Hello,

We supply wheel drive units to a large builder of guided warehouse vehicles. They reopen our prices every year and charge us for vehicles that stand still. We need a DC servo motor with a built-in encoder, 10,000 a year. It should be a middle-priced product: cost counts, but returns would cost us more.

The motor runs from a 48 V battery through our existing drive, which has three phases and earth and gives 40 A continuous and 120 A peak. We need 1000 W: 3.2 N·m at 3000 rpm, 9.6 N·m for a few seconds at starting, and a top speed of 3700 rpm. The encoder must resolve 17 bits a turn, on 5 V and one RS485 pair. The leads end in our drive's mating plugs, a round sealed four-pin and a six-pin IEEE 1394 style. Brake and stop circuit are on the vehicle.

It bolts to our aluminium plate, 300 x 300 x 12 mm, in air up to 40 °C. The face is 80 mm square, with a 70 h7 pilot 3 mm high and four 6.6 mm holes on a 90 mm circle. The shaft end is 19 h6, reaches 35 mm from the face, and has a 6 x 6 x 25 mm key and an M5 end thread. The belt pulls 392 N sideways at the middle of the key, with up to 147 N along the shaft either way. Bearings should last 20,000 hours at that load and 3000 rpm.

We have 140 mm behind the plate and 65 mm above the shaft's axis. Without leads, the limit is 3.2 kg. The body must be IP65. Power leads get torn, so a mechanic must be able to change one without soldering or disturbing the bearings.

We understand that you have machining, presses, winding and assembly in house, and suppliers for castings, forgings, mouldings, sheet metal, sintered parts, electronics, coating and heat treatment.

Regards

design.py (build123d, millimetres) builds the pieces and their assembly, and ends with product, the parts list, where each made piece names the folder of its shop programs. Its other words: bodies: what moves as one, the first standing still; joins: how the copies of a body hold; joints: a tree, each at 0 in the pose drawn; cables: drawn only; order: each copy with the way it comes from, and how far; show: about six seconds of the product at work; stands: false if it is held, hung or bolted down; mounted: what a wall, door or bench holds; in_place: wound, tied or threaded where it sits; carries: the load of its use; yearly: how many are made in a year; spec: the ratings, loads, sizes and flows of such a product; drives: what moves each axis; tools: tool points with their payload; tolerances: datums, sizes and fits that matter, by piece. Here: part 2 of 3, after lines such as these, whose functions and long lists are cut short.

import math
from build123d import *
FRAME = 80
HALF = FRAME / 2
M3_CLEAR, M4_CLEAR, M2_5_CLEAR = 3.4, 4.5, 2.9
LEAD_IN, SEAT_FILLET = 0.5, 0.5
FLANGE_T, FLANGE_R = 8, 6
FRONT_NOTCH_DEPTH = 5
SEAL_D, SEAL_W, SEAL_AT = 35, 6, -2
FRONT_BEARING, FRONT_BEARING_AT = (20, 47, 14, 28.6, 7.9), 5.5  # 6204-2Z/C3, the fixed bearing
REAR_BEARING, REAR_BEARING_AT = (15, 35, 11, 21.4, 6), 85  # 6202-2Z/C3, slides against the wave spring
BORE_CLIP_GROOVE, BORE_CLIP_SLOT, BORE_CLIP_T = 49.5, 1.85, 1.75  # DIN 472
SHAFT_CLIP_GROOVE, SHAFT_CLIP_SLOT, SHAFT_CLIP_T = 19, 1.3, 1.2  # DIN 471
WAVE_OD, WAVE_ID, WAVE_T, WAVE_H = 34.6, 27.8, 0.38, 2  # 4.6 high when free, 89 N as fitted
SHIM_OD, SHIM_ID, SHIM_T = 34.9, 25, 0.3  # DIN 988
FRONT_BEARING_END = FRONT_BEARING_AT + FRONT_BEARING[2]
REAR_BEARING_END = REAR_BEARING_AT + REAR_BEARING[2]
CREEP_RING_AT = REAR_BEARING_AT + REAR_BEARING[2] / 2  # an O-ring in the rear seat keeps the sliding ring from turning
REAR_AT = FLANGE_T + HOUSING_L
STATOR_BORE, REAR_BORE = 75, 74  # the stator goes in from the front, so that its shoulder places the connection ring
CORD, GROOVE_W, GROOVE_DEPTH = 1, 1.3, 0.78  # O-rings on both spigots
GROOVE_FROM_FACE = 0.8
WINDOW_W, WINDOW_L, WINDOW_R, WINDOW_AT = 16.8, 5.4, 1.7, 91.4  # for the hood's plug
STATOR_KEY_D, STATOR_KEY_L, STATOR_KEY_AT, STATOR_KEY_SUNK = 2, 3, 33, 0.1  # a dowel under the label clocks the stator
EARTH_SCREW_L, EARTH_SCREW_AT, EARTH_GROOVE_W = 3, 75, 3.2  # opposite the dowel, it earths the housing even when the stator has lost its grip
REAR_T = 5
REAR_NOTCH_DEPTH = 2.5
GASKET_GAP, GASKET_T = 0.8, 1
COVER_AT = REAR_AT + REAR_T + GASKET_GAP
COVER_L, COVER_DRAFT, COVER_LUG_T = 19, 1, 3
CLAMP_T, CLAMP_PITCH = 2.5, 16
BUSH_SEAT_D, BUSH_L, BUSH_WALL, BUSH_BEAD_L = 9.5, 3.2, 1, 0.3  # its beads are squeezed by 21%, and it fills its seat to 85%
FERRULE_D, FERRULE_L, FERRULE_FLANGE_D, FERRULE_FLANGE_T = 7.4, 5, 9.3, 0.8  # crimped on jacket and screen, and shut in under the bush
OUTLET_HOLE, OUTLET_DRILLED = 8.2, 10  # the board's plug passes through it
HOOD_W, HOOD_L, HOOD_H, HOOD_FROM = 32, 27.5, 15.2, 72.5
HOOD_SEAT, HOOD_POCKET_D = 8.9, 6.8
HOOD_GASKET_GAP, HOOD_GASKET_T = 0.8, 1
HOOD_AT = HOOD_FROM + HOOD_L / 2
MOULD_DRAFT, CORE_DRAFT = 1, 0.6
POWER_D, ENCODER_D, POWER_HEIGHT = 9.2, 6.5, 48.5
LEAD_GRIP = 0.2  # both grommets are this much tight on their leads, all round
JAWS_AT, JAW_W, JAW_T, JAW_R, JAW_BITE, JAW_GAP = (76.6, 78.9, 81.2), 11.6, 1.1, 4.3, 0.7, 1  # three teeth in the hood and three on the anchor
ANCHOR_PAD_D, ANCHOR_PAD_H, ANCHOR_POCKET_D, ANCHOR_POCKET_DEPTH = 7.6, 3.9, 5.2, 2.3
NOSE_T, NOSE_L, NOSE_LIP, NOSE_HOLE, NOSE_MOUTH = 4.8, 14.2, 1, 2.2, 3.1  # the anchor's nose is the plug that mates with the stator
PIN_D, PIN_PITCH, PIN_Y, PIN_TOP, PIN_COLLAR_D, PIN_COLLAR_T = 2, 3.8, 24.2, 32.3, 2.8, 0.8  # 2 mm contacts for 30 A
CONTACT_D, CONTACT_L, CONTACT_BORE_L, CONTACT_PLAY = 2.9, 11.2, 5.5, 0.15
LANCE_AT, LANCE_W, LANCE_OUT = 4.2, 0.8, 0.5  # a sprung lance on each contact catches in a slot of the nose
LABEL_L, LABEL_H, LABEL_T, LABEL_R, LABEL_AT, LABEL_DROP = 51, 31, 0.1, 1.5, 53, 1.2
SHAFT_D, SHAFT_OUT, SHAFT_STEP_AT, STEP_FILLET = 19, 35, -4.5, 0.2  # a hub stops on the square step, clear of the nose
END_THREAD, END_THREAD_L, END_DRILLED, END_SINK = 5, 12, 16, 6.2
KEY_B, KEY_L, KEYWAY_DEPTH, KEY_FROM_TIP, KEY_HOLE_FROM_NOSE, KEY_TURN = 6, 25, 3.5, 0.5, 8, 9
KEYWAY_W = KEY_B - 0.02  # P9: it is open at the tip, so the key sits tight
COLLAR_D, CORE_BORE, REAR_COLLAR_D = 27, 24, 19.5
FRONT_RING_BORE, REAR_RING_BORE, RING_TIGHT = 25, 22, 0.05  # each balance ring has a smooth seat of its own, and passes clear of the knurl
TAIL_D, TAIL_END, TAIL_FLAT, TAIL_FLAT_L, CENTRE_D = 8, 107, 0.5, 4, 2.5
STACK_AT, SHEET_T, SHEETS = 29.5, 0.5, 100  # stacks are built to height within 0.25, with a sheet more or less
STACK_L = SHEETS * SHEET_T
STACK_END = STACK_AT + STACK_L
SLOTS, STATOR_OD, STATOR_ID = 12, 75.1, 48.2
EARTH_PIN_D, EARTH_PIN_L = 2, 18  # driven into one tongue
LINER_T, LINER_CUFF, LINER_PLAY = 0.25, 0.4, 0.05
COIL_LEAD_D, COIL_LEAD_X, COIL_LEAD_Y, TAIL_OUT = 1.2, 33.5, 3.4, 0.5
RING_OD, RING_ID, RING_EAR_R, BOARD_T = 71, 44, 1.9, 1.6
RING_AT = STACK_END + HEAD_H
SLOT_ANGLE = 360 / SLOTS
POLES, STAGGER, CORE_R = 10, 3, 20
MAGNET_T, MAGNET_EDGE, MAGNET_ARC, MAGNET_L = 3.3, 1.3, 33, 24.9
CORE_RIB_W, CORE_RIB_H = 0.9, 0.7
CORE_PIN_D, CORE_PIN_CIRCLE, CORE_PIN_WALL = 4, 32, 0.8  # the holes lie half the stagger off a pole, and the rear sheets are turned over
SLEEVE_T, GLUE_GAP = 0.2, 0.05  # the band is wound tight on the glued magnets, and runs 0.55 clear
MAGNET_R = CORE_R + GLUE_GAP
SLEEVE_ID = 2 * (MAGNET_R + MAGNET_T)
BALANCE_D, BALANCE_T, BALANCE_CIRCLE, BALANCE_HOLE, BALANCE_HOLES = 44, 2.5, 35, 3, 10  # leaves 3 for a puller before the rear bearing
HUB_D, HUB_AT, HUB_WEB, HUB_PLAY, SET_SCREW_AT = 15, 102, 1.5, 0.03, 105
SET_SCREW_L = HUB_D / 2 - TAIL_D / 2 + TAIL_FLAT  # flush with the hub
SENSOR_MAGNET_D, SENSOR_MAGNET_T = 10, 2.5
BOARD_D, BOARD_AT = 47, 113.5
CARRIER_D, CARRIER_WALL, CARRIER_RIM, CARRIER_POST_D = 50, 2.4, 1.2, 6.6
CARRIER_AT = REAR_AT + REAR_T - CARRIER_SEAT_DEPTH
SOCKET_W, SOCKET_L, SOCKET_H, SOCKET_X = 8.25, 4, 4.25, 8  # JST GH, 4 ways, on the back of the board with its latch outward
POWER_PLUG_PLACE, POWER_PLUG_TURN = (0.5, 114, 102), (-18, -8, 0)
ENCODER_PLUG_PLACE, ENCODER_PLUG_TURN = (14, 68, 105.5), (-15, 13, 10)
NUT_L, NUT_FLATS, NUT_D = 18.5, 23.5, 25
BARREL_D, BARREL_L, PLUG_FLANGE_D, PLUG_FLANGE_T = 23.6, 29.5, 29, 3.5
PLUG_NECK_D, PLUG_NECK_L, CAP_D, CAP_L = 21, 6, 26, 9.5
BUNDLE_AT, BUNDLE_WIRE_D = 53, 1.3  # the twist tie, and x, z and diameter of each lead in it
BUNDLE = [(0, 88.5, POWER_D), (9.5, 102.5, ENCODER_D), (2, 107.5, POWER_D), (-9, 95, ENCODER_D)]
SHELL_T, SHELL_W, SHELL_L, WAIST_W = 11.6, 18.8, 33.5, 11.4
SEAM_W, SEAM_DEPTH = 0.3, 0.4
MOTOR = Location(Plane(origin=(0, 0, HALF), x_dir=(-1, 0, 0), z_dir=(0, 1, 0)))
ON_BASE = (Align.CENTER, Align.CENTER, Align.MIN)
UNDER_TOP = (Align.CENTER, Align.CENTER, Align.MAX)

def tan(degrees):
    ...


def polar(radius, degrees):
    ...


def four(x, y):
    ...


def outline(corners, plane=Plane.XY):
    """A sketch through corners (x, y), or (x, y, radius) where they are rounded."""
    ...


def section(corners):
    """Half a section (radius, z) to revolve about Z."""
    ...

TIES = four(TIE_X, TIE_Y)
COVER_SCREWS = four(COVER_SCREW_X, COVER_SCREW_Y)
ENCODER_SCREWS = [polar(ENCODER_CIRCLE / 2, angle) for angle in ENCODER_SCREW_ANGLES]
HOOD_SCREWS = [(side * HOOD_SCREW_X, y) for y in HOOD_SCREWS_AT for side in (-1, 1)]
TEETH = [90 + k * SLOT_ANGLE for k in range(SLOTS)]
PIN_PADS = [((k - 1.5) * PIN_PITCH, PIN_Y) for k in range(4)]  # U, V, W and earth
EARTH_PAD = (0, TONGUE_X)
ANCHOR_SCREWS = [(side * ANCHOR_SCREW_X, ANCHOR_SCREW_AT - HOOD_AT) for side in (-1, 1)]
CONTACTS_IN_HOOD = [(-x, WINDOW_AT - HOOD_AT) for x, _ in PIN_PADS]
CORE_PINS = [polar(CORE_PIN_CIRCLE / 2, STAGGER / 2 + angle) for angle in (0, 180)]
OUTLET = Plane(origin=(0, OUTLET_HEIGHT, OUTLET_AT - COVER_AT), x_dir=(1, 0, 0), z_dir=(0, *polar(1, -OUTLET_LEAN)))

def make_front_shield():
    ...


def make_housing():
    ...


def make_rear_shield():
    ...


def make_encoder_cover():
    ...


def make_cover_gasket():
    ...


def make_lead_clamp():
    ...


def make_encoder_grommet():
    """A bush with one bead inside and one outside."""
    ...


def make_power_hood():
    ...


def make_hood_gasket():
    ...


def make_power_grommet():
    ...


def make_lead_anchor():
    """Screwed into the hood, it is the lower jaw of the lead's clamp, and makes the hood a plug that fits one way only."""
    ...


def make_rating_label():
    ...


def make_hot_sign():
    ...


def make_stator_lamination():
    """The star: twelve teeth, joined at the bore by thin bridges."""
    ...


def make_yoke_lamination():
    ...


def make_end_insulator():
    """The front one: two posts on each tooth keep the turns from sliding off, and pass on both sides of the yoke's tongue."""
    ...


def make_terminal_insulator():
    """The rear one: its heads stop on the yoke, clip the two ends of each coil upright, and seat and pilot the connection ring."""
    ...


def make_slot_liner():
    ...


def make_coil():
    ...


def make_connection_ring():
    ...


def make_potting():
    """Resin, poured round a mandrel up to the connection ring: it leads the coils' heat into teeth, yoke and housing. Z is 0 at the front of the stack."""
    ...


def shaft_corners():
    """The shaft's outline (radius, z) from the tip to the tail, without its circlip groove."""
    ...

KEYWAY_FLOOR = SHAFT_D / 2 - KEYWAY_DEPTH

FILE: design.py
KEY_AT = -SHAFT_OUT + KEY_FROM_TIP + KEY_L / 2


def make_shaft():
    with BuildPart() as shaft:
        revolve(section([(0, -SHAFT_OUT), *shaft_corners(), (0, TAIL_END)]), Axis.Z)
        with BuildSketch(Plane.XY.offset(FRONT_BEARING_AT)):
            Circle(COLLAR_D / 2)
            Circle(SHAFT_CLIP_GROOVE / 2, mode=Mode.SUBTRACT)
        extrude(amount=-SHAFT_CLIP_SLOT, mode=Mode.SUBTRACT)
        with BuildSketch(Plane.XZ.offset(-KEYWAY_FLOOR)):  # open at the tip
            with Locations((0, KEY_AT - KEY_B / 2)):
                SlotOverall(KEY_L + KEY_B, KEYWAY_W, rotation=90)
        extrude(amount=-KEY_B, mode=Mode.SUBTRACT)
        with Locations((0, TAIL_D - TAIL_FLAT, TAIL_END)):  # flat for the hub's set screw
            Box(TAIL_D, TAIL_D, TAIL_FLAT_L, align=UNDER_TOP, mode=Mode.SUBTRACT)
        with Locations(Plane.XY.offset(-SHAFT_OUT).reverse()):
            CounterSinkHole(END_THREAD / 2, END_SINK / 2, END_THREAD_L, counter_sink_angle=60)
            Hole(4.2 / 2, END_DRILLED)
        with Locations((0, 0, TAIL_END)):
            Cone(0, CENTRE_D / 2, CENTRE_D / 2 / tan(30), align=UNDER_TOP, mode=Mode.SUBTRACT)
    return shaft.part


def make_rotor_lamination():
    with BuildPart() as lamination:
        with BuildSketch():
            Circle(CORE_R)
            with PolarLocations(CORE_R, POLES, start_angle=180 / POLES):  # ribs space the magnets
                RectangleRounded(2 * CORE_RIB_H, CORE_RIB_W, 0.25)
            Circle(CORE_BORE / 2, mode=Mode.SUBTRACT)
            with Locations(*CORE_PINS):
                Circle(CORE_PIN_D / 2, mode=Mode.SUBTRACT)
        extrude(amount=SHEET_T)
    return lamination.part


def make_magnet():
    half = MAGNET_ARC / 2
    with BuildPart() as magnet:
        with BuildSketch():
            with BuildLine():
                ThreePointArc(polar(MAGNET_R, -half), (MAGNET_R, 0), polar(MAGNET_R, half))
                ThreePointArc(polar(MAGNET_R + MAGNET_EDGE, -half), (MAGNET_R + MAGNET_T, 0), polar(MAGNET_R + MAGNET_EDGE, half))
                for angle in (-half, half):
                    Line(polar(MAGNET_R, angle), polar(MAGNET_R + MAGNET_EDGE, angle))
            make_face()
        extrude(amount=MAGNET_L)
    return magnet.part


def ring(outside, inside, height):
    with BuildPart() as part:
        Cylinder(outside / 2, height, align=ON_BASE)
        Hole(inside / 2)
    return part.part


def make_magnet_sleeve():
    return ring(SLEEVE_ID + 2 * SLEEVE_T, SLEEVE_ID, STACK_L)


def balance_disc(bore_d):
    bore, rim = bore_d / 2, BALANCE_D / 2
    with BuildPart() as disc:
        revolve(section([(bore + LEAD_IN, 0), (rim, 0), (rim, BALANCE_T - 0.3), (rim - 0.3, BALANCE_T), (bore + LEAD_IN, BALANCE_T), (bore, BALANCE_T - LEAD_IN), (bore, LEAD_IN)]), Axis.Z)
        with PolarLocations(BALANCE_CIRCLE / 2, BALANCE_HOLES):  # opened up one by one to balance the rotor
            Hole(BALANCE_HOLE / 2)
    return disc.part


def make_balance_ring():
    return balance_disc(FRONT_RING_BORE)


def make_rear_balance_ring():
    return balance_disc(REAR_RING_BORE)


# ---------------------------------------------------------------- encoder

HUB_BORE_L = TAIL_END - HUB_AT
HUB_L = HUB_BORE_L + HUB_WEB + SENSOR_MAGNET_T
HUB_VENT, MAGNET_POCKET_D = 4, SENSOR_MAGNET_D + 0.1


def make_magnet_hub():
    rim, bore, pocket, vent = HUB_D / 2, TAIL_D / 2, MAGNET_POCKET_D / 2, HUB_VENT / 2
    with BuildPart() as hub:
        revolve(section([(bore + 0.3, 0), (rim - 0.3, 0), (rim, 0.3), (rim, HUB_L - 0.3), (rim - 0.3, HUB_L), (pocket + 0.3, HUB_L), (pocket, HUB_L - 0.3), (pocket, HUB_BORE_L + HUB_WEB),
                         (vent, HUB_BORE_L + HUB_WEB), (vent, HUB_BORE_L), (bore, HUB_BORE_L), (bore, 0.3)]), Axis.Z)
        with BuildSketch(Plane.XZ):
            with Locations((0, SET_SCREW_AT - HUB_AT)):
                Circle(1.5)  # M3
        extrude(amount=-HUB_D, mode=Mode.SUBTRACT)
    return hub.part


CARRIER_H = BOARD_AT - CARRIER_AT


def make_encoder_carrier():
    outside, lean, top = CARRIER_D / 2, CARRIER_H * tan(CORE_DRAFT), CARRIER_H + CARRIER_RIM
    with BuildPart() as carrier:
        revolve(section([(outside - CARRIER_WALL - lean, 0), (outside, 0), (outside - lean, top), (BOARD_D / 2 + 0.4, top), (BOARD_D / 2 + 0.15, top - 0.4),
                         (BOARD_D / 2 + 0.15, CARRIER_H), (outside - CARRIER_WALL, CARRIER_H)]), Axis.Z)
        with BuildSketch():
            with Locations(*ENCODER_SCREWS):
                Circle(CARRIER_POST_D / 2 - 0.3)
        extrude(amount=CARRIER_H, taper=MOULD_DRAFT)
        with Locations(*ENCODER_SCREWS):
            Cone(M2_5_CLEAR / 2, M2_5_CLEAR / 2 + lean, CARRIER_H, align=ON_BASE, mode=Mode.SUBTRACT)
    return carrier.part


BOARD_HOLES = [(-x, y) for x, y in ENCODER_SCREWS]  # the board is fitted face down


def make_encoder_board():
    with BuildPart() as board:
        Cylinder(BOARD_D / 2, BOARD_T, align=ON_BASE)
        with Locations(*BOARD_HOLES):
            Hole(2.7 / 2)
    return board.part


# ---------------------------------------------------------------- bought parts

def make_inner_ring(bore, outside, width, split_d, ball):
    with BuildPart() as race:
        revolve(section([(bore / 2, 0, 0.6), (split_d / 2, 0), (split_d / 2, width), (bore / 2, width, 0.6)]), Axis.Z)
        with Locations((0, 0, width / 2)):
            Torus((bore + outside) / 4, ball / 2 + 0.05, mode=Mode.SUBTRACT)
    return race.part


def make_outer_ring(bore, outside, width, split_d, ball):
    """With its shields and its row of balls, which runs in the inner ring's groove."""
    inside = split_d / 2 + 0.1
    with BuildPart() as race:
        revolve(section([(inside, 0), (outside / 2, 0, 0.6), (outside / 2, width, 0.6), (inside, width)]), Axis.Z)
        with Locations((0, 0, width / 2)):
            Torus((bore + outside) / 4, ball / 2)
    return race.part


def make_shaft_seal():
    r, room, w = FRONT_BEARING[0] / 2, (SEAL_D - FRONT_BEARING[0]) / 2, SEAL_W
    case = [(0.62, 0.06), (0.68, 0), (0.93, 0), (1, 0.1), (1, 0.9), (0.93, 1), (0.76, 1), (0.72, 0.95), (0.72, 0.28)]
    lips = [(0.3, 0.28), (0.25, 0.42), (0.3, 0.56), (0.41, 0.62), (0.41, 0.72), (0.36, 0.88), (0.3, 0.95), (0.23, 0.95), (0, 0.72), (0.2, 0.26), (0, 0.1), (0, 0.04), (0.24, 0), (0.3, 0.06)]
    with BuildPart() as seal:
        revolve(section([(r + a * room, b * w) for a, b in case] + [(r + a * w, b * w) for a, b in lips]), Axis.Z)
        with PolarLocations(r + 0.46 * room, 6, start_angle=20):  # moulded ribs on the air side
            with GridLocations(0, 0.9, 1, 3):
                Box(0.4 * room, 0.5, 0.1 * w, align=ON_BASE)
    return seal.part


def make_bore_circlip():
    outer, lug, width, hole, gap = BORE_CLIP_GROOVE / 2, 6.4, 4.4, 2.5, 7.3
    reach, across = outer - lug + hole, gap / 2 + hole
    turn = math.asin(across / reach)
    with BuildPart() as clip:
        with BuildSketch() as flat:
            Circle(outer + width)
            with Locations((0, -0.2 * width)):
                Circle(outer - 0.8 * width, mode=Mode.SUBTRACT)
            with Locations(Rot(0, 0, math.degrees(turn))):
                with Locations((-gap / 4, -outer)):
                    Rectangle(2 * hole + gap / 2, 2 * lug)
            mirror(about=Plane.YZ)
            Circle(outer, mode=Mode.INTERSECT)
            Rectangle(gap, 2 * outer, align=(Align.CENTER, Align.MAX), mode=Mode.SUBTRACT)
            fillet(flat.vertices(), 0.2 * width)
            with Locations(*[(side * across, -reach * math.cos(turn)) for side in (-1, 1)]):
                Circle(hole / 2, mode=Mode.SUBTRACT)
        extrude(amount=BORE_CLIP_T)
    return clip.part


def make_shaft_circlip():
    inner, lug, width, hole, lug_w, gap = SHAFT_CLIP_GROOVE / 2, 4, 2.6, 2, 4, 3.6
    across = (gap + lug_w) / 2
    with BuildPart() as clip:
        with BuildSketch() as flat:
            with Locations((0, 0.2 * width)):
                Circle(inner + 0.8 * width)
            with Locations((-across, -0.6 * inner), (across, -0.6 * inner)):
                Rectangle(lug_w, inner + lug, align=(Align.CENTER, Align.MAX))
            Circle(inner + lug, mode=Mode.INTERSECT)
            Circle(inner, mode=Mode.SUBTRACT)
            Rectangle(gap, inner + 2 * lug, align=(Align.CENTER, Align.MAX), mode=Mode.SUBTRACT)
            fillet(flat.vertices(), 0.15 * width)
            with Locations(*[(side * across, -math.sqrt((inner + lug - hole) ** 2 - across**2)) for side in (-1, 1)]):
                Circle(hole / 2, mode=Mode.SUBTRACT)
        extrude(amount=SHAFT_CLIP_T)
    return clip.part


def make_wave_spring():
    wave = (WAVE_H - WAVE_T) / 2
    edges = [Edge.make_spline([(*polar(d / 2, a), wave + polar(wave, 3 * a)[0]) for a in range(0, 360, 10)], periodic=True) for d in (WAVE_ID, WAVE_OD)]
    with BuildPart() as spring:
        extrude(Face.make_surface_from_curves(*edges), amount=WAVE_T, dir=(0, 0, 1))
    return spring.part


def make_o_ring(against, way=-1):
    """In a groove inside (way -1) or outside (1) the diameter that it presses against."""
    with BuildPart() as o_ring:
        Torus(against / 2 + way * (GROOVE_DEPTH - CORD / 2), CORD / 2)
    return o_ring.part


def make_key():
    with BuildPart() as key:
        with BuildSketch():
            SlotOverall(KEY_L, KEY_B)
        extrude(amount=KEY_B)
        chamfer(key.faces().sort_by(Axis.Z)[0].edges() + key.faces().sort_by(Axis.Z)[-1].edges(), 0.3)
        with Locations((KEY_HOLE_FROM_NOSE - KEY_L / 2, 0, KEY_B)):
            CounterSinkHole(1.5, 2.1, counter_sink_angle=90)  # M3, to jack the key out
    return key.part


def make_cap_screw(d, length):
    head, key = {2.5: (4.5, 2), 3: (5.5, 2.5), 4: (7, 3)}[d]
    with BuildPart() as screw:
        revolve(section([(0, -length), (0.38 * d, -length), (d / 2, 0.12 * d - length), (d / 2, 0), (head / 2, 0), (head / 2, 0.9 * d), (head / 2 - 0.1 * d, d), (0, d)]), Axis.Z)
        with BuildSketch(Plane.XY.offset(d)):
            RegularPolygon(key / 2, 6, major_radius=False)
        extrude(amount=-0.55 * d, mode=Mode.SUBTRACT)
    return screw.part


def make_set_screw(length=SET_SCREW_L):
    with BuildPart() as screw:
        revolve(section([(0, -length), (1, -length), (1.5, 0.5 - length), (1.5, 0), (0, 0)]), Axis.Z)
        with BuildSketch():
            RegularPolygon(0.75, 6, major_radius=False)
        extrude(amount=-1.5, mode=Mode.SUBTRACT)
    return screw.part


def make_anchor_screw():
    with BuildPart() as screw:
        revolve(section([(0, -8), (0.25, -8), (1.25, -6), (1.25, 0), (2.4, 0), (2.4, 1.2), (1.65, 2.05), (0, 2.05)]), Axis.Z)
        with PolarLocations(0, 2, angular_range=180):
            with Locations((0, 0, 2.05)):
                Box(2.4, 0.5, 1.1, align=UNDER_TOP, mode=Mode.SUBTRACT)
    return screw.part


def make_dowel(d, length):
    with BuildPart() as dowel:
        Cylinder(d / 2, length, align=ON_BASE)
        chamfer(dowel.edges().filter_by(GeomType.CIRCLE), 0.1 * d)
    return dowel.part


def make_core_pin():
    with BuildPart() as pin:
        add(make_dowel(CORE_PIN_D, STACK_L))
        Hole(CORE_PIN_D / 2 - CORE_PIN_WALL)
        Box(CORE_PIN_D, 0.5, STACK_L, align=(Align.MIN, Align.CENTER, Align.MIN), mode=Mode.SUBTRACT)
    return pin.part


def make_socket_pin():
    """Its collar stands on the connection ring at z = 0, and its tip points along +Y."""
    reach, tip = WINDOW_AT - RING_AT - BOARD_T, PIN_TOP - PIN_Y
    with BuildPart() as pin:
        with BuildLine(Plane.YZ):
            FilletPolyline((0, -BOARD_T - TAIL_OUT), (0, reach), (tip, reach), radius=PIN_D)
        with BuildSketch(Plane.XY.offset(-BOARD_T - TAIL_OUT)):
            Circle(PIN_D / 2)
        sweep()
        chamfer(pin.faces().sort_by(Axis.Y)[-1].edges(), 0.5)
        Cylinder(PIN_COLLAR_D / 2, PIN_COLLAR_T, align=ON_BASE)
    return pin.part


def make_plug_contact():
    """A sprung socket from z = 0 with its lance toward +Y, and the crimp barrel."""
    r, bore, barrel_at = (CONTACT_D - CONTACT_PLAY) / 2, PIN_D / 2, CONTACT_BORE_L + 1
    with BuildPart() as contact:
        revolve(section([(bore + 0.2, 0), (r, 0), (r, CONTACT_L), (1.1, CONTACT_L), (1.1, barrel_at), (0, barrel_at), (0, CONTACT_BORE_L), (bore, CONTACT_BORE_L), (bore, 0.3)]), Axis.Z)
        extrude(outline([(r - 0.2, 0.5), (r + LANCE_OUT, LANCE_AT), (r - 0.2, LANCE_AT)], Plane.YZ), amount=LANCE_W / 2, both=True)
    return contact.part


def make_ferrule():
    with BuildPart() as ferrule:
        Cylinder(FERRULE_FLANGE_D / 2, FERRULE_FLANGE_T, align=UNDER_TOP)
        Cylinder(FERRULE_D / 2, FERRULE_L, align=UNDER_TOP)
        Hole(ENCODER_D / 2 - LEAD_GRIP)
    return ferrule.part


WASHER_T = 0.8


def make_spring_washer():
    with BuildPart() as washer:
        add(ring(6.2, 3.3, WASHER_T))
        with Locations(Location((3.1, 0, WASHER_T / 2), (30, 0, 0))):
            Box(3.1, 0.25, 4 * WASHER_T, mode=Mode.SUBTRACT)
    return washer.part


def make_board_socket():
    """Its mouth faces +Y, and it stands on z = 0."""
    with BuildPart() as socket:
        Box(SOCKET_W, SOCKET_L, SOCKET_H, align=ON_BASE)
        with Locations((0, 0.8, 0.7)):
            Box(SOCKET_W - 1.6, SOCKET_L, SOCKET_H - 1.4, align=ON_BASE, mode=Mode.SUBTRACT)
        with Locations((0, 0.8, SOCKET_H - 0.7)):  # keyway
            Box(2, SOCKET_L, 0.4, align=ON_BASE, mode=Mode.SUBTRACT)
        extrude(outline([(0, SOCKET_H), (1.2, SOCKET_H), (0, SOCKET_H + 0.4)], Plane.YZ), amount=1.5, both=True)  # ramp for the plug's latch
    return socket.part


def make_board_plug():
    latch = [(3.8, -1), (4.5, -1), (4.5, 0.85), (-1, 0.85), (-1, 0.45), (-0.4, 0.05), (-0.05, 0.05), (-0.05, 0.45), (3.8, 0.45)]
    with BuildPart() as plug:
        with Locations((0, 0.8 - SOCKET_L / 2, 0.7)):
            Box(SOCKET_W - 1.6, 5.7, SOCKET_H - 1.4, align=(Align.CENTER, Align.MIN, Align.MIN))
            Box(1.9, 5.7, SOCKET_H - 1.05, align=(Align.CENTER, Align.MIN, Align.MIN))
        extrude(outline([(y, SOCKET_H + z) for y, z in latch], Plane.YZ), amount=1.5, both=True)
    return plug.part


# The power plug: Z from where the lead enters
BARREL_END = NUT_L + BARREL_L
CAP_FROM = BARREL_END + PLUG_FLANGE_T + PLUG_NECK_L
CONTACTS, CUP_AT = four(3, 3), BARREL_END - 8  # U, V, W and earth, with solder cups behind


def make_power_plug_body():
    barrel, flange, neck = BARREL_D / 2, PLUG_FLANGE_D / 2, PLUG_NECK_D / 2
    face = CAP_FROM + CAP_L - 2
    with BuildPart() as body:
        revolve(section([(POWER_D / 2 + 0.1, 0.5), (6.5, 0.5), (6.5, 5), (10, 8), (10, NUT_L), (barrel - 0.4, NUT_L), (barrel, BARREL_END - 0.5), (barrel - 0.5, BARREL_END), (flange, BARREL_END, 0.5),
                         (flange, BARREL_END + PLUG_FLANGE_T, 0.5), (neck, BARREL_END + PLUG_FLANGE_T), (neck, face), (neck - 1.7, face), (neck - 1.7, BARREL_END + 1), (0, BARREL_END + 1),
                         (0, BARREL_END - 3), (barrel - 2.5, BARREL_END - 3), (barrel - 3.5, NUT_L - 4), (POWER_D / 2 + 0.1, NUT_L - 8)]), Axis.Z)
        with PolarLocations(flange + 1.5, 2, start_angle=35):  # spanner flats
            with Locations((0, 0, BARREL_END)):
                Box(5, PLUG_FLANGE_D, PLUG_FLANGE_T, align=ON_BASE, mode=Mode.SUBTRACT)
        with PolarLocations(barrel + 1, 2, start_angle=-20):  # finger grips
            with Locations(Location((0, 0, BARREL_END - 13), (0, -6, 0))):
                Box(3, BARREL_D, 9, mode=Mode.SUBTRACT)
        with Locations(*[(x, y, CUP_AT) for x, y in CONTACTS]):
            Cylinder(1.25, face - 1.5 - CUP_AT, align=ON_BASE)
    return body.part


def make_gland_nut():
    with BuildPart() as nut:
        with BuildSketch():
            RegularPolygon(NUT_FLATS / 2, 6, major_radius=False, rotation=10)
        extrude(amount=NUT_L - 3)
        with Locations((0, 0, NUT_L)):
            Cylinder(NUT_D / 2, 3, align=UNDER_TOP)
        revolve(section([(6.5, 0), (NUT_FLATS / 2 - 1, 0, 3.5), (NUT_FLATS / 2 - 0.2, 7), (NUT_D / 2 + 0.4, 8.5), (NUT_D / 2 + 0.4, NUT_L), (10, NUT_L), (10, 8), (6.5, 5)]), Axis.Z, mode=Mode.INTERSECT)
    return nut.part


def make_plug_cap():
    rim, neck, top = CAP_D / 2, PLUG_NECK_D / 2, CAP_FROM + CAP_L
    with BuildPart() as cap:
        revolve(section([(neck, CAP_FROM), (rim, CAP_FROM), (rim, top, 1.2), (1.5, top), (1.5, top + 1.2), (2.5, top + 1.2), (2.5, top + 2.4), (0, top + 2.4), (0, top - 2), (neck, top - 2)]), Axis.Z)
        with BuildSketch(Plane.XY.offset(CAP_FROM + 3)):
            with PolarLocations(rim, 8, start_angle=10):
                RectangleRounded(2.4, 4, 0.8)
        extrude(amount=CAP_L - 4)
    return cap.part


def make_cap_tether():
    collar, top = CAP_FROM - PLUG_NECK_L + 0.5, CAP_FROM + CAP_L
    with BuildPart() as tether:
        with Locations((0, 0, collar)):
            add(ring(CAP_D, PLUG_NECK_D, PLUG_NECK_L - 1))
        with Locations((0, 0, top + 0.1)):
            add(ring(7, 3, 1))
        with Locations(Location((-10, 9, collar + 2), (0, 0, 48))):  # buckle and tail
            Box(4, 3.6, 3.6)
            with Locations(Location((0, 1, -0.5), (0, 35, 0))):
                Box(11, 0.9, 2, align=(Align.MIN, Align.CENTER, Align.CENTER))
        with BuildLine() as strap:
            Spline((-11, 9, collar + 2), (-15.5, 0, 58.5), (-15, -11, 68), (-10.5, -12.5, 74), (-4.5, -7.5, 71), (-1, -2.6, top + 0.6))
        with BuildSketch(Plane(origin=strap.line @ 0, z_dir=strap.line % 0)):
            Circle(0.8)
        sweep(path=strap.line)
    return tether.part


# The encoder plug: Z from where the lead enters, the latches on both sides of Y
def make_encoder_plug_shell():
    w, waist, t = SHELL_W / 2, WAIST_W / 2, SHELL_T / 2
    side = [(w, 0), (w, 6.5), (waist, 9), (waist, 16), (w - 1.6, 18.3), (w, 18.3), (w, SHELL_L)]
    lever = [(waist + 0.7, 9.6), (w - 0.4, 9.6), (w - 0.4, 10.8), (waist + 1.9, 15.3), (w - 0.3, 17.6), (w - 0.3, 19), (w - 1.6, 19), (waist + 0.7, 15.8)]
    with BuildPart() as shell:
        extrude(outline(side + [(-y, z) for y, z in side[::-1]], Plane.YZ), amount=t, both=True)
        chamfer(shell.faces().filter_by(Axis.X).edges(), 0.4)
        for way in (-1, 1):
            extrude(outline([(way * y, z) for y, z in lever], Plane.YZ), amount=3.4, both=True)
            with Locations((0, way * (w - 1.2), SHELL_L)):  # guards of the latch hooks
                Box(4.4, 2.4, 4.8, align=ON_BASE)
            with BuildSketch(Plane.YZ.offset(way * t)):  # shallow panel
                with Locations((0, 26)):
                    RectangleRounded(SHELL_W - 4.8, 7.5, 1)
            extrude(amount=0.3, both=True, mode=Mode.SUBTRACT)
            for face, across in ((Plane.XZ.offset(-way * w), (26, 5.5)), (Plane.XY, (way * 6.4, 2.8))):  # seams and windows of the tabs that snap the halves together
                with BuildSketch(face):
                    with Locations((-1.8, across[0])):
                        Rectangle(SHELL_T - 2, across[1] + 2 * SEAM_W)
                        Rectangle(SHELL_T - 2 - 2 * SEAM_W, across[1], mode=Mode.SUBTRACT)
                        Rectangle(2, across[1] / 2.5)
                extrude(amount=SEAM_DEPTH, both=True, mode=Mode.SUBTRACT)
            with Locations(Location((way * t, w, SHELL_L), (0, 0, 45))):  # bevels mark the keyed side
                Box(2.8, 2.8, 5, mode=Mode.SUBTRACT)
        Cylinder(ENCODER_D / 2 + 0.5, SHELL_L, align=ON_BASE, mode=Mode.SUBTRACT)
    return shell.part


def make_encoder_plug_nose():
    side, length = [(3.1, -5.6), (3.1, 3.8), (1.3, 5.6)], 11
    with BuildPart() as nose:
        extrude(outline(side + [(-x, y) for x, y in side[::-1]], Plane.XY.offset(SHELL_L)), amount=length, dir=(0, 0, 1))
        with Locations((0, 0, SHELL_L + 2)):
            Box(3.6, 8, length - 2, align=ON_BASE, mode=Mode.SUBTRACT)
            Box(1.4, 6, length - 3, align=ON_BASE)  # the tongue with six contacts
        with Locations(*[(way * side[0][0], 0, SHELL_L + length) for way in (-1, 1)]):
            with GridLocations(0, 4.6, 1, 3):  # the screen ends in fingers
                Box(0.8, 3.4, 2, align=UNDER_TOP, mode=Mode.SUBTRACT)
            with Locations((0, 0, -7)):  # dimple
                Cylinder(0.5, 0.6, rotation=(0, 90, 0), mode=Mode.SUBTRACT)
    return nose.part


# ---------------------------------------------------------------- places

def on_axis(at, turn=0, x=0, y=0, flip=False):
    """A place at a distance behind the mounting face; flipped, the piece's Z points forward."""
    return MOTOR * Pos(x, y, at) * Rot(0, 0, turn) * Rot(180 if flip else 0, 0, 0)


def plug_place(place, turns):
    return Pos(*place) * Rot(0, 0, turns[0]) * Rot(turns[1], 0, 0) * Rot(0, turns[2], 0) * Pos(0, 0, -HALF) * MOTOR


ROTOR = MOTOR * Rot(0, 0, KEY_TURN)
HOOD = Pos(0, HOOD_AT, FRAME + HOOD_GASKET_GAP)
ON_OUTLET = on_axis(COVER_AT) * Location(OUTLET)
SOCKET = on_axis(BOARD_AT + BOARD_T, 180, SOCKET_X)
CONTACT_PLACES = [HOOD * Pos(x, y, NOSE_LIP - NOSE_L) for x, y in CONTACTS_IN_HOOD]
POWER_PLUG = plug_place(POWER_PLUG_PLACE, POWER_PLUG_TURN)
ENCODER_PLUG = plug_place(ENCODER_PLUG_PLACE, ENCODER_PLUG_TURN)
MAGNET_PLACES = [on_axis(STACK_AT + (row + 0.5) * STACK_L / 2 - MAGNET_L / 2, KEY_TURN + row * STAGGER + k * 360 / POLES) for row in (0, 1) for k in range(POLES)]
ROTOR_SHEET_PLACES = [on_axis(STACK_AT + (k + rear) * SHEET_T, KEY_TURN + rear * STAGGER, flip=rear) for k in range(SHEETS) for rear in [k >= SHEETS / 2]]
RING_GROOVE_AT = GROOVE_FROM_FACE + GROOVE_W / 2

if __name__ == "__main__":
    stator_sheet, yoke_sheet, rotor_sheet, liner, coil = make_stator_lamination(), make_yoke_lamination(), make_rotor_lamination(), make_slot_liner(), make_coil()
    magnet, core_pin, socket_pin, contact, washer, anchor_screw = make_magnet(), make_core_pin(), make_socket_pin(), make_plug_contact(), make_spring_washer(), make_anchor_screw()
    m4x12, m3x14, m3x8, m2_5x20, m2_5x6 = make_cap_screw(4, 12), make_cap_screw(3, 14), make_cap_screw(3, 8), make_cap_screw(2.5, 20), make_cap_screw(2.5, 6)
    assembly = Compound(children=[
        on_axis(FLANGE_T) * make_housing(),  # Housing-1
        on_axis(0) * make_front_shield(),  # Front shield-1
        on_axis(REAR_AT) * make_rear_shield(),  # Rear shield-1
        on_axis(COVER_AT) * make_encoder_cover(),  # Encoder cover-1
        on_axis(COVER_AT - (GASKET_GAP + GASKET_T) / 2) * make_cover_gasket(),  # Cover gasket-1
        on_axis(FLANGE_T + RING_GROOVE_AT) * make_o_ring(STATOR_BORE),  # Front O-ring-1
        on_axis(REAR_AT - RING_GROOVE_AT) * make_o_ring(REAR_BORE),  # Rear O-ring-1
        on_axis(CREEP_RING_AT) * make_o_ring(REAR_BEARING[1], 1),  # Seat O-ring-1
        *[on_axis(FRONT_NOTCH_DEPTH, 0, x, y, flip=True) * m4x12 for x, y in TIES],  # Shield screw
        *[on_axis(REAR_AT + REAR_T - REAR_NOTCH_DEPTH, 0, x, y) * m4x12 for x, y in TIES],  # Shield screw
        *[on_axis(COVER_AT + COVER_LUG_T, 0, x, y) * m3x8 for x, y in COVER_SCREWS],  # Cover screw
        *[on_axis(STACK_AT + k * SHEET_T) * stator_sheet for k in range(SHEETS)],  # Stator lamination
        *[on_axis(STACK_AT + k * SHEET_T) * yoke_sheet for k in range(SHEETS)],  # Yoke lamination
        on_axis(STACK_AT, flip=True) * make_end_insulator(),  # End insulator-1
        on_axis(STACK_END) * make_terminal_insulator(),  # Terminal insulator-1
        *[on_axis(STACK_AT - LINER_CUFF, tooth + SLOT_ANGLE / 2) * liner for tooth in TEETH],  # Slot liner
        *[on_axis(STACK_AT + STACK_L / 2, tooth) * coil for tooth in TEETH],  # Coil
        on_axis(RING_AT) * make_connection_ring(),  # Connection ring-1
        *[on_axis(RING_AT + BOARD_T, 0, x, y) * socket_pin for x, y in PIN_PADS],  # Socket pin
        on_axis(RING_AT + BOARD_T + TAIL_OUT, 0, *EARTH_PAD, flip=True) * make_dowel(EARTH_PIN_D, EARTH_PIN_L),  # Earth pin-1
        on_axis(STATOR_KEY_AT, 0, STATOR_KEY_SUNK - HALF) * Rot(0, 90, 0) * make_dowel(STATOR_KEY_D, STATOR_KEY_L),  # Stator key-1
        on_axis(EARTH_SCREW_AT, 0, HALF - STATOR_KEY_SUNK) * Rot(0, 90, 0) * make_set_screw(EARTH_SCREW_L),  # Earth screw-1
        on_axis(STACK_AT) * make_potting(),  # Potting-1
        ROTOR * make_shaft(),  # Shaft-1
        ROTOR * Location(Plane(origin=(0, KEYWAY_FLOOR, KEY_AT), x_dir=(0, 0, 1), z_dir=(0, 1, 0))) * make_key(),  # Key-1
        *[place * rotor_sheet for place in ROTOR_SHEET_PLACES],  # Rotor lamination
        *[ROTOR * Location((x, y, STACK_AT), 90 * math.copysign(1, x)) * core_pin for x, y in CORE_PINS],  # Core pin
        *[place * magnet for place in MAGNET_PLACES],  # Magnet
        on_axis(STACK_AT, KEY_TURN) * make_magnet_sleeve(),  # Magnet sleeve-1
        on_axis(STACK_AT, KEY_TURN, flip=True) * make_balance_ring(),  # Balance ring-1
        on_axis(STACK_END, KEY_TURN) * make_rear_balance_ring(),  # Rear balance ring-1
        on_axis(FRONT_BEARING_AT) * make_inner_ring(*FRONT_BEARING),  # Front bearing inner ring-1
        on_axis(FRONT_BEARING_AT) * make_outer_ring(*FRONT_BEARING),  # Front bearing outer ring-1
        on_axis(REAR_BEARING_AT) * make_inner_ring(*REAR_BEARING),  # Rear bearing inner ring-1
        on_axis(REAR_BEARING_AT) * make_outer_ring(*REAR_BEARING),  # Rear bearing outer ring-1
        on_axis(FRONT_BEARING_END) * make_bore_circlip(),  # Bore circlip-1
        on_axis(FRONT_BEARING_AT - SHAFT_CLIP_T) * make_shaft_circlip(),  # Shaft circlip-1
        on_axis(REAR_BEARING_END) * make_wave_spring(),  # Wave spring-1
        on_axis(REAR_BEARING_END + WAVE_H) * ring(SHIM_OD, SHIM_ID, SHIM_T),  # Shim-1
        on_axis(SEAL_AT) * make_shaft_seal(),  # Shaft seal-1
        on_axis(HUB_AT, KEY_TURN) * make_magnet_hub(),  # Magnet hub-1
        ROTOR * Pos(0, HUB_D / 2, SET_SCREW_AT) * Rot(-90, 0, 0) * make_set_screw(),  # Hub screw-1
        on_axis(TAIL_END + HUB_WEB) * Cylinder(SENSOR_MAGNET_D / 2, SENSOR_MAGNET_T, align=ON_BASE),  # Sensor magnet-1
        on_axis(CARRIER_AT) * make_encoder_carrier(),  # Encoder carrier-1
        on_axis(BOARD_AT + BOARD_T) * Rot(0, 180, 0) * make_encoder_board(),  # Encoder board-1
        *[on_axis(BOARD_AT + BOARD_T, 0, x, y) * m2_5x20 for x, y in ENCODER_SCREWS],  # Encoder screw
        SOCKET * make_board_socket(),  # Board socket-1
        SOCKET * make_board_plug(),  # Board plug-1
        ON_OUTLET * Pos(0, 0, -BUSH_L) * make_ferrule(),  # Lead ferrule-1
        ON_OUTLET * make_encoder_grommet(),  # Encoder grommet-1
        ON_OUTLET * make_lead_clamp(),  # Lead clamp-1
        *[ON_OUTLET * Pos(side * CLAMP_PITCH / 2, 0, CLAMP_T) * m2_5x6 for side in (-1, 1)],  # Clamp screw
        HOOD * Pos(0, 0, -(HOOD_GASKET_GAP + HOOD_GASKET_T) / 2) * make_hood_gasket(),  # Hood gasket-1
        HOOD * make_power_hood(),  # Power hood-1
        on_axis(HOOD_FROM + 0.1, 0, 0, POWER_HEIGHT) * make_power_grommet(),  # Power grommet-1

        HOOD * make_lead_anchor(),  # Lead anchor-1
        *[place * contact for place in CONTACT_PLACES],  # Plug contact
        *[HOOD * Pos(x, y, ANCHOR_POCKET_DEPTH) * Rot(180, 0, 0) * anchor_screw for x, y in ANCHOR_SCREWS],  # Anchor screw
        *[HOOD * Pos(x, y - HOOD_AT, HOOD_SEAT) * washer for x, y in HOOD_SCREWS],  # Spring washer
        *[HOOD * Pos(x, y - HOOD_AT, HOOD_SEAT + WASHER_T) * m3x14 for x, y in HOOD_SCREWS],  # Hood screw
        Location(Plane.YZ.offset(HALF)) * Pos(LABEL_AT, HALF - LABEL_DROP) * make_rating_label(),  # Rating label-1
        Location(Plane(origin=(-HALF, EARTH_SCREW_AT, HALF), x_dir=(0, -1, 0), z_dir=(-1, 0, 0))) * make_hot_sign(),  # Hot sign-1
        POWER_PLUG * make_power_plug_body(),  # Power plug body-1
        POWER_PLUG * make_gland_nut(),  # Power plug nut-1
        POWER_PLUG * make_plug_cap(),  # Power plug cap-1
        POWER_PLUG * make_cap_tether(),  # Power plug tether-1
        ENCODER_PLUG * make_encoder_plug_shell(),  # Encoder plug shell-1
        ENCODER_PLUG * make_encoder_plug_nose(),  # Encoder plug nose-1
    ])


def copies(piece, first, last):
    return [f"{piece}-{n}" for n in range(first, last + 1)]


def lead(d, finish, points, start, end):
    """A cable through points; it leaves and arrives along start and end."""
    points = [Vector(p) for p in points]
    ways = [Vector(start), *((b - a).normalized() + (c - b).normalized() for a, b, c in zip(points, points[1:], points[2:])), Vector(end)]
    return {"d": d, "finish": finish, "through": [["frame", list(p), list(way.normalized())] for p, way in zip(points, ways)]}


def twist_tie():
    """The cord that is drawn tight round the four runs of lead."""
    runs = [(Vector(x, BUNDLE_AT, z), (d + BUNDLE_WIRE_D) / 2) for x, z, d in BUNDLE]
    through = []
    for (a, ra), (b, rb) in zip(runs, runs[1:] + runs[:1]):
        out = (b - a).normalized().rotate(Axis.Y, math.degrees(math.acos((ra - rb) / (b - a).length)))
        through += [["frame", list(point), list(out.rotate(Axis.Y, -90))] for point in (a + out * ra, b + out * rb)]
    return {"d": BUNDLE_WIRE_D, "finish": "black plastic", "through": through + through[:1]}


def core_way(contact, x, rise):
    """A power core from the end of the jacket down into its contact, in one bend."""
    end, radius = spot(contact, z=CONTACT_L), WINDOW_AT - JACKET_END
    run, drop = polar(radius, 45)
    return [(x, JACKET_END, POWER_AXIS + rise), ((x + 3 * end.X) / 4, JACKET_END + run, POWER_AXIS + rise - radius + drop), end]


def service_loop(offset):
    """One wire of the loop behind the encoder board, offset to the side of the loop's middle line."""
    points = [Vector(p) for p in SERVICE_LOOP]
    beside = [b + ((b - a).normalized() + (c - b).normalized()).normalized().rotate(Axis.Z, 90) * offset for a, b, c in zip(points, points[1:], points[2:])]
    return [spot(MOTOR, p.X, p.Y, BOARD_AT + BOARD_T + SOCKET_H / 2) for p in beside]


def spot(place, x=0, y=0, z=0):
    return (place * Pos(x, y, z)).position


def way(place, x=0, y=0, z=0):
    return spot(place, x, y, z) - spot(place)


def put(names, side, travel):
    return {"put": [names] if isinstance(names, str) else names, "from": list(side), "travel": travel}


def made(folder, material, finish, **more):
    return {"folder": folder, "material": material, "finish": finish, **more}


def bought(name, material, finish, grams, **more):
    return {"bought": name, "material": material, "finish": finish, "grams": grams, **more}


FRONT, REAR, UP, DOWN = (0, -1, 0), (0, 1, 0), (0, 0, 1), (0, 0, -1)
BLACK, BLUE = "#1c1d24", "#3f74dc"
POWER_CONNECTOR = "sealed circular connector SP21, in-line, 4 pins, 30 A, 500 V, IP68, with cap"
SIGNAL_CONNECTOR = "IEEE 1394 style servo encoder plug, 6 pins, side latches, 1 A"
STATOR_SHEETS, YOKE_SHEETS, ROTOR_SHEETS = (copies(f"{core} lamination", 1, SHEETS) for core in ("Stator", "Yoke", "Rotor"))
SOCKET_PINS, PLUG_CONTACTS, PINS_IN_CORE = copies("Socket pin", 1, 4), copies("Plug contact", 1, 4), copies("Core pin", 1, 2)
COILS, LINERS, MAGNETS = copies("Coil", 1, SLOTS), copies("Slot liner", 1, SLOTS), copies("Magnet", 1, 2 * POLES)
LOCKED = [("Shield screw", 8, "Housing-1"), ("Cover screw", 4, "Rear shield-1"), ("Encoder screw", 3, "Rear shield-1"), ("Clamp screw", 2, "Encoder cover-1"), ("Hub screw", 1, "Magnet hub-1")]
POWER_PLUG_PARTS = ["Power plug body-1", "Power plug nut-1", "Power plug cap-1", "Power plug tether-1"]
POWER_AXIS, JACKET_END, CORE_D, CORE_OFFSET, WIRE_D = HALF + POWER_HEIGHT, JAWS_AT[-1] + 2.1, 2.7, 1.5, 1
CORE_COLOURS = ("red", "yellow", "blue", "#9fc43a")
WIRES = [(colour, (pin - 1.5) * 1.25) for pin, colour in enumerate(("red", "black", "blue", "yellow"))]  # +5 V, ground, data+, data-
OUTWARD = way(ON_OUTLET, z=1)
TIED = [(x, BUNDLE_AT, z) for x, z, _ in BUNDLE]
POWER_LOOP = [
    TIED[0], (-4.5, 38, 87), (-10, 20, 85), (-9.5, 7, 88), (-5, -5, 97.5), (4, -8.5, 112), (15.5, -1, 121), (23.5, 19, 119.5), TIED[2], (-2.5, 77, 105), (-2.5, 100.5, 105)]
ENCODER_LOOP = [(-2.5, 108, 94), (-9.5, 96.5, 101), (-11, 79, 104), TIED[3], (-11, 46, 91.5), (-21, 29, 84), (-23, 16.5, 87), (-18.5, 7, 95.5), (-8.5, 4.5, 104), (3, 10, 107),
                (11.5, 23.5, 104.5), TIED[1]]
CORE_WAYS = [core_way(contact, x, rise) for contact, (x, rise) in zip(CONTACT_PLACES, [(a * CORE_OFFSET, b * CORE_OFFSET) for a, b in ((1, 1), (1, -1), (-1, -1), (-1, 1))])]
SERVICE_LOOP = [(0, 35), (-1, 23), (-6, 13), (-11, 4), (-11.5, -6), (-5, -14), (3, -14), (SOCKET_X - 0.5, -9), (SOCKET_X, -4.5)]  # 75 long: the cover lifts 50 with the plug in

product = {
    "name": "DC servo motor with encoder, 80 mm frame, 1000 W, 48 V",
    "yearly": 10000,
    "pieces": {
        "Housing": made("housing", "aluminium 6063-T6", f"{BLACK} paint"),
        "Front shield": made("front_shield", "aluminium A380", "aluminium", inside=f"{BLACK} paint"),  # painted all over, and bright only where it is turned afterwards
        "Rear shield": made("rear_shield", "aluminium A380", f"{BLACK} paint"),
        "Encoder cover": made("encoder_cover", "aluminium A380", f"{BLACK} paint"),
        "Cover gasket": made("cover_gasket", "silicone", "black rubber"),
        "Stator lamination": made("stator_lamination", "electrical steel M400-50A", "steel"),
        "Yoke lamination": made("yoke_lamination", "electrical steel M400-50A", "steel"),
        "End insulator": made("end_insulator", "PPS-GF40", "#d9cba8 plastic"),
        "Terminal insulator": made("terminal_insulator", "PPS-GF40", "#d9cba8 plastic"),
        "Slot liner": made("slot_liner", "card", "#efe6cf plastic"),  # aramid paper of class H
        "Connection ring": made("connection_ring", "FR4", "green plastic"),
        "Shaft": made("shaft", "alloy steel 42CrMo4", "bright steel"),
        "Rotor lamination": made("rotor_lamination", "electrical steel M400-50A", "steel"),
        "Balance ring": made("balance_ring", "brass C360", "brass"),
        "Rear balance ring": made("rear_balance_ring", "brass C360", "brass"),
        "Magnet hub": made("magnet_hub", "brass C360", "brass"),
        "Encoder carrier": made("encoder_carrier", "PBT-GF30 V0", "black plastic"),
        "Encoder board": made("encoder_board", "FR4", "green plastic"),
        "Encoder grommet": made("encoder_grommet", "silicone", "black rubber"),
        "Lead clamp": made("lead_clamp", "PA6-GF30", f"{BLACK} plastic"),
        "Power hood": made("power_hood", "PA6-GF30 V0", f"{BLACK} plastic"),
        "Hood gasket": made("hood_gasket", "silicone", "black rubber"),
        "Power grommet": made("power_grommet", "silicone", "black rubber"),
        "Lead anchor": made("lead_anchor", "PPS-GF40", f"{BLACK} plastic"),
        "Rating label": made("rating_label", "PET", "white plastic"),
        "Hot sign": made("hot_sign", "PET", "yellow plastic"),
        "Coil": bought("enamelled copper wire 1.18 mm, class H, 16 turns", "copper", "copper", 20.2),  # laid in layers by a flyer, with no needle in the slot; drawn as one bundle
        "Potting": bought("filled epoxy potting resin, class F, 0.8 W/mK", "epoxy", "#30302c plastic", 55),
        "Magnet": bought("NdFeB arc magnet N48SH, 12 x 3.3 x 25, nickel plated", "neodymium", "nickel", 6.1),
        "Magnet sleeve": bought("resin-impregnated glass-fibre banding tape, 0.2, class H", "glass fibre", "#b9b58a plastic", 2.8),
        "Core pin": bought("slotted spring pin ISO 8752 4 x 50, heavy duty", "spring steel", "blackened spring steel", 3),
        "Stator key": {"bought": "ISO2338 2x3"},
        "Earth screw": bought("cup-point set screw ISO 4029 M3 x 3, zinc plated", "steel", "zinc steel", 0.1),
        "Sensor magnet": bought("NdFeB encoder magnet N35SH, 10 x 2.5, magnetised across its diameter", "neodymium", "nickel", 1.5),
        "Front bearing inner ring": {"bought": "BEARING 6204"},
        "Front bearing outer ring": {"bought": "BEARING 6204"},
        "Rear bearing inner ring": {"bought": "BEARING 6202"},
        "Rear bearing outer ring": {"bought": "BEARING 6202"},
        "Bore circlip": bought("bore circlip DIN 472 47 x 1.75, groove 49.5 x 1.85", "spring steel", "blackened spring steel", 6.5),
        "Shaft circlip": bought("shaft circlip DIN 471 20 x 1.2, groove 19 x 1.3", "spring steel", "blackened spring steel", 1.3),
        "Wave spring": bought("bearing preload wave spring for a 35 bore, 34.6 x 27.8 x 0.38, free 4.6, 89 N at 2", "spring steel", "bright steel", 1, flexible=True),
        "Shim": bought("shim ring DIN 988 25 x 35 x 0.3", "spring steel", "bright steel", 1.1),
        "Shaft seal": bought("rotary shaft seal 20 x 35 x 6, type AS, fkm", "rubber FKM", "black rubber", 9),
        "Front O-ring": {"bought": "ORING 73x1", "material": "rubber FKM"},
        "Rear O-ring": {"bought": "ORING 72x1", "material": "rubber FKM"},
        "Seat O-ring": {"bought": "ORING 34.5x1", "material": "rubber FKM"},
        "Key": bought("parallel key DIN6885 A 6 x 6 x 25 with M3 jacking hole, steel C45", "steel C45", "bright steel", 6.3),
        "Shield screw": {"bought": "ISO4762 M4x12", "finish": "zinc steel"},
        "Cover screw": {"bought": "ISO4762 M3x8", "finish": "zinc steel"},
        "Hood screw": {"bought": "ISO4762 M3x14", "finish": "zinc steel"},
        "Clamp screw": {"bought": "ISO4762 M2.5x6", "finish": "zinc steel"},
        "Encoder screw": {"bought": "ISO4762 M2.5x20", "finish": "zinc steel"},
        "Anchor screw": {"bought": "TAPPING 2.5x8", "finish": "zinc steel"},
        "Hub screw": {"bought": "ISO4026 M3x4"},
        "Spring washer": bought("spring lock washer M3, DIN 127 B, 3.1 x 6.2 x 0.8", "spring steel", "zinc steel", 0.1),
        "Earth pin": bought("knurled press-in terminal pin 2 x 18, tinned brass", "brass", "tin", 0.5),
        "Socket pin": bought("right-angle solder pin contact 2 mm, 30 A, silver-plated", "brass", "silver", 0.35),
        "Plug contact": bought("crimp socket contact 2 mm with locking lance, for 2.5 mm2, 30 A, silver-plated", "brass", "silver", 0.35),
        "Lead ferrule": bought("flanged crimp ferrule for a 6.5 screened lead, tinned brass", "brass", "tin", 0.7),
        "Board socket": bought("JST GH side-entry header SM04B-GHS-TB, 4 pins, 1 A, 105 C", "PA6", "white plastic", 0.2),
        "Board plug": bought("JST GH crimp housing GHR-04V-S, 4 pins, 1 A, 105 C", "PA6", "white plastic", 0.1),
        "Power plug body": bought(POWER_CONNECTOR, "PA6", f"{BLACK} plastic", 26),
        "Power plug nut": bought(POWER_CONNECTOR, "PA6", f"{BLUE} plastic", 4),
        "Power plug cap": bought(POWER_CONNECTOR, "PA6", f"{BLUE} plastic", 3),
        "Power plug tether": bought(POWER_CONNECTOR, "PA6", f"{BLACK} plastic", 1),
        "Encoder plug shell": bought(SIGNAL_CONNECTOR, "PBT-GF30", "#9aa3ad plastic", 7),
        "Encoder plug nose": bought(SIGNAL_CONNECTOR, "steel", "nickel", 3),
    },
    "bodies": {
        "frame": ["Housing-1"],
        "rotor": ["Shaft-1", "Key-1", *ROTOR_SHEETS, *PINS_IN_CORE, *MAGNETS, "Magnet sleeve-1", "Balance ring-1", "Rear balance ring-1", "Front bearing inner ring-1", "Rear bearing inner ring-1",
                  "Shaft circlip-1", "Magnet hub-1", "Hub screw-1", "Sensor magnet-1"],
    },
    "joins": [
        *[[a, b, "weld"] for stack in (STATOR_SHEETS, YOKE_SHEETS) for a, b in zip(stack, stack[1:])],  # four laser seams along each stack, in its outer grooves
        *[[star, yoke, "press"] for star, yoke in zip(STATOR_SHEETS, YOKE_SHEETS)],
        *[[sheet, "Housing-1", "press"] for sheet in YOKE_SHEETS],  # shrunk in
        *[[coil, end, "tie"] for coil in COILS for end in ("End insulator-1", "Terminal insulator-1")],
        *[[piece, "Connection ring-1", "solder"] for piece in (*COILS, *SOCKET_PINS, "Earth pin-1")],
        *[["Earth pin-1", sheet, "press"] for sheet in YOKE_SHEETS[-18:]],
        ["Stator key-1", "Housing-1", "press"],
        ["Earth screw-1", "Housing-1", "glue"],  # a drop of potting resin over its head; its threads stay bare
        *[["Potting-1", piece, "glue"] for piece in ("Housing-1", "Connection ring-1", *COILS)],
        *[[pin, sheet, "press"] for pin in PINS_IN_CORE for sheet in ROTOR_SHEETS],
        *[[piece, "Shaft-1", "press"] for piece in (*ROTOR_SHEETS[:-2], "Balance ring-1", "Rear balance ring-1", "Front bearing inner ring-1", "Rear bearing inner ring-1", "Key-1")],
        *[["Magnet sleeve-1", magnet, "glue"] for magnet in MAGNETS],  # heat-cured epoxy; it also bonds each magnet to the 50 laminations under it, which is not listed
        ["Front bearing outer ring-1", "Front shield-1", "press"],  # with retaining compound for 180 C, which holds it when the seat has grown
        *[[contact, "Lead anchor-1", "snap"] for contact in PLUG_CONTACTS],
        ["Shaft seal-1", "Front shield-1", "press"],  # its rubber skin is 0.2 over size and its lip is sprung; both are drawn as fitted
        ["Bore circlip-1", "Front shield-1", "snap"],
        ["Shaft circlip-1", "Shaft-1", "snap"],
        ["Sensor magnet-1", "Magnet hub-1", "glue"],
        ["Board socket-1", "Encoder board-1", "solder"],
        ["Board plug-1", "Board socket-1", "snap"],
        ["Power grommet-1", "Power hood-1", "snap"],
        ["Rating label-1", "Housing-1", "glue"],
        ["Hot sign-1", "Housing-1", "glue"],
        *[[screw, "Housing-1", "glue"] for screw in copies("Hood screw", 1, 4)],  # thread sealant, as their holes go through the wall
        *[[screw, piece, "glue"] for name, count, piece in LOCKED for screw in copies(name, 1, count)],  # threadlocker of medium strength
    ],
    "joints": [{"name": "shaft", "type": "hinge", "on": "frame", "moves": "rotor", "at": [0, 0, HALF], "axis": [0, -1, 0]}],
    # Direct drive, 16 turns a coil and two branches a phase: 8.4 V per 1000 rpm cold, 0.073 ohm and 0.30 mH between lines at the plug, and with
    # magnets at 110 C 3.2 N m at 24.5 A and 9.6 N m at 81 A. It is rated at 3000 rpm and reaches 3700 on 48 V.
    # The rating holds on an aluminium plate of 300 x 300 x 12 in air of 40 C. Of 118 W of loss, 86 arise in the copper (11.2 A/mm2); the housing
    # stands at 107 C, the potted winding at 130 C (134 at its hottest, against 155 for its class F system), and the encoder at about 100 C.
    "drives": [{"joint": "shaft", "by": ["Coil-1", "Magnet-1"], "rated": 3.2, "peak": 9.6, "speed": 3700 * 6, "brake": False}],
    "tools": [{"on": "Shaft-1", "at": [0, KEY_AT, HALF], "payload_kg": 40}],  # it lifts nothing: this is the permitted side load of 392 N
    # Motor rail: three phases from the external drive, 48 V (24 to 70 V), 24.5 A rated and 81 A for seconds. They come by the round plug and
    # 4 x 2.5 mm2 (125 C) to the hood's contacts, and by the socket pins to the connection ring (U red, V yellow, W blue). The fourth core
    # goes the same way to the earth pin, which is driven into the welded yoke; that is shrunk into the housing's bare bore,
    # and the earth screw joins the two.
    # Encoder rail: 5 V, 150 mA from the drive, with one RS485 pair, by the grey plug and a screened lead to the socket on the encoder board.
    # The motor has no brake, fan, fuse, thermistor or stop button: the drive limits current and I2t, and the machine's contactor cuts it.
    # Each lead is drawn as its jacket, with its cores only where they leave it; its gland or shell clamps each plug on it
    "cables": [
        lead(POWER_D, "black plastic", [(0, JACKET_END, POWER_AXIS), (0, HOOD_FROM - 6, POWER_AXIS), *POWER_LOOP, spot(POWER_PLUG), spot(POWER_PLUG, z=NUT_L)], FRONT, way(POWER_PLUG, z=1)),
        *[lead(CORE_D, f"{colour} plastic", points, REAR, DOWN) for colour, points in zip(CORE_COLOURS, CORE_WAYS)],
        *[lead(CORE_D, f"{colour} plastic", [spot(POWER_PLUG, x / 2, y / 2, NUT_L), spot(POWER_PLUG, x, y, CUP_AT)], way(POWER_PLUG, z=1), way(POWER_PLUG, z=1))
          for colour, (x, y) in zip(CORE_COLOURS, CONTACTS)],
        lead(ENCODER_D, "black rubber", [spot(ON_OUTLET, z=-OUTLET_DRILLED), spot(ON_OUTLET, z=3), *ENCODER_LOOP, spot(ENCODER_PLUG, z=-3), spot(ENCODER_PLUG, z=15)], OUTWARD, way(ENCODER_PLUG, z=1)),
        *[lead(WIRE_D, f"{colour} plastic", [spot(ON_OUTLET, x, 0, -OUTLET_DRILLED), *service_loop(x), spot(SOCKET, x, SOCKET_L + 0.5, SOCKET_H / 2)], -OUTWARD, UP)
          for colour, x in WIRES],
        *[lead(WIRE_D, f"{colour} plastic", [spot(ENCODER_PLUG, 0, x, 15), spot(ENCODER_PLUG, 0, 1.5 * x, SHELL_L)], way(ENCODER_PLUG, z=1), way(ENCODER_PLUG, z=1)) for colour, x in WIRES],
        twist_tie(),
    ],
    # The leads are made up aside and have no steps of their own. The power lead is crimped and clamped into its hood, which is then plugged
    # onto the motor. The encoder lead, with ferrule, grommet and clamp on it, is fed through the cover and plugged in before that is closed
    "order": [
        {"group": "star", "steps": [
            *[put(sheet, REAR, 10) for sheet in STATOR_SHEETS],
            put(LINERS, REAR, 55), put("End insulator-1", FRONT, 15), put("Terminal insulator-1", REAR, 15),
            {"put": COILS, "in_place": "wound"}]},
        {"group": "ring", "steps": [{"put": ["Connection ring-1"]}, put(SOCKET_PINS, REAR, 10)]},
        {"group": "stator", "steps": [
            *[put(sheet, REAR, 10) for sheet in YOKE_SHEETS],
            put("@star", REAR, 60), put("Earth pin-1", REAR, 25), put("@ring", REAR, 15)]},
        {"group": "core", "steps": [*[put(sheet, REAR, 10) for sheet in ROTOR_SHEETS], put(PINS_IN_CORE, REAR, 55)]},  # stacked on two guide pins, which the spring pins push out
        {"group": "rotor", "steps": [
            {"put": ["Shaft-1"]}, put("Balance ring-1", REAR, 85), put("@core", REAR, 80),
            *[put(magnet, way(place, x=1), 10) for magnet, place in zip(MAGNETS, MAGNET_PLACES)],
            {"put": ["Magnet sleeve-1"], "in_place": "wound"}, put("Rear balance ring-1", REAR, 30),
            put(["Rear bearing inner ring-1", "Rear bearing outer ring-1"], REAR, 25)]},
        {"group": "drive end", "steps": [
            {"put": ["Front shield-1"]}, put(["Front bearing inner ring-1", "Front bearing outer ring-1"], REAR, 25), put("Bore circlip-1", REAR, 10), put("Front O-ring-1", REAR, 20),
            put("@rotor", REAR, 65), put("Shaft circlip-1", FRONT, 45)]},
        {"group": "rear end", "steps": [
            {"put": ["Rear shield-1"]}, put("Rear O-ring-1", FRONT, 15), put("Shim-1", FRONT, 20), put("Wave spring-1", FRONT, 20), put("Seat O-ring-1", FRONT, 10)]},
        {"group": "hood shell", "steps": [{"put": ["Power hood-1"]}, put("Power grommet-1", FRONT, 10)]},
        {"group": "hood", "steps": [
            {"put": ["Lead anchor-1"]}, put(PLUG_CONTACTS, UP, 20), put("@hood shell", UP, 15), put(copies("Anchor screw", 1, 2), DOWN, 20)]},
        {"group": "encoder", "steps": [{"put": ["Encoder board-1"]}, put("Board socket-1", REAR, 10)]},
        {"put": ["Housing-1"]}, put("Stator key-1", (1, 0, 0), 5),
        put("@stator", FRONT, 90),  # into the housing at 150 C
        put("Earth screw-1", (-1, 0, 0), 5),  # before the resin, which would creep under it
        {"put": ["Potting-1"], "in_place": "poured"},
        put("@drive end", FRONT, 105), put(copies("Shield screw", 1, 4), FRONT, 20),
        put("@rear end", REAR, 30), put(copies("Shield screw", 5, 8), REAR, 20),
        put("Shaft seal-1", FRONT, 45),  # over a sleeve that covers keyway and step
        put("Key-1", way(ROTOR, y=1), 10),
        put("Magnet hub-1", REAR, 10), put("Hub screw-1", way(ROTOR, y=1), 10), put("Sensor magnet-1", REAR, 10),
        put("Encoder carrier-1", REAR, 15), put("@encoder", REAR, 15), put(copies("Encoder screw", 1, 3), REAR, 25), put("Board plug-1", DOWN, 6),
        put("Cover gasket-1", REAR, 25), put("Encoder cover-1", REAR, 25), put(copies("Cover screw", 1, 4), REAR, 25),
        put("Lead ferrule-1", OUTWARD, 10), put("Encoder grommet-1", OUTWARD, 10), put("Lead clamp-1", OUTWARD, 10), put(copies("Clamp screw", 1, 2), OUTWARD, 10),
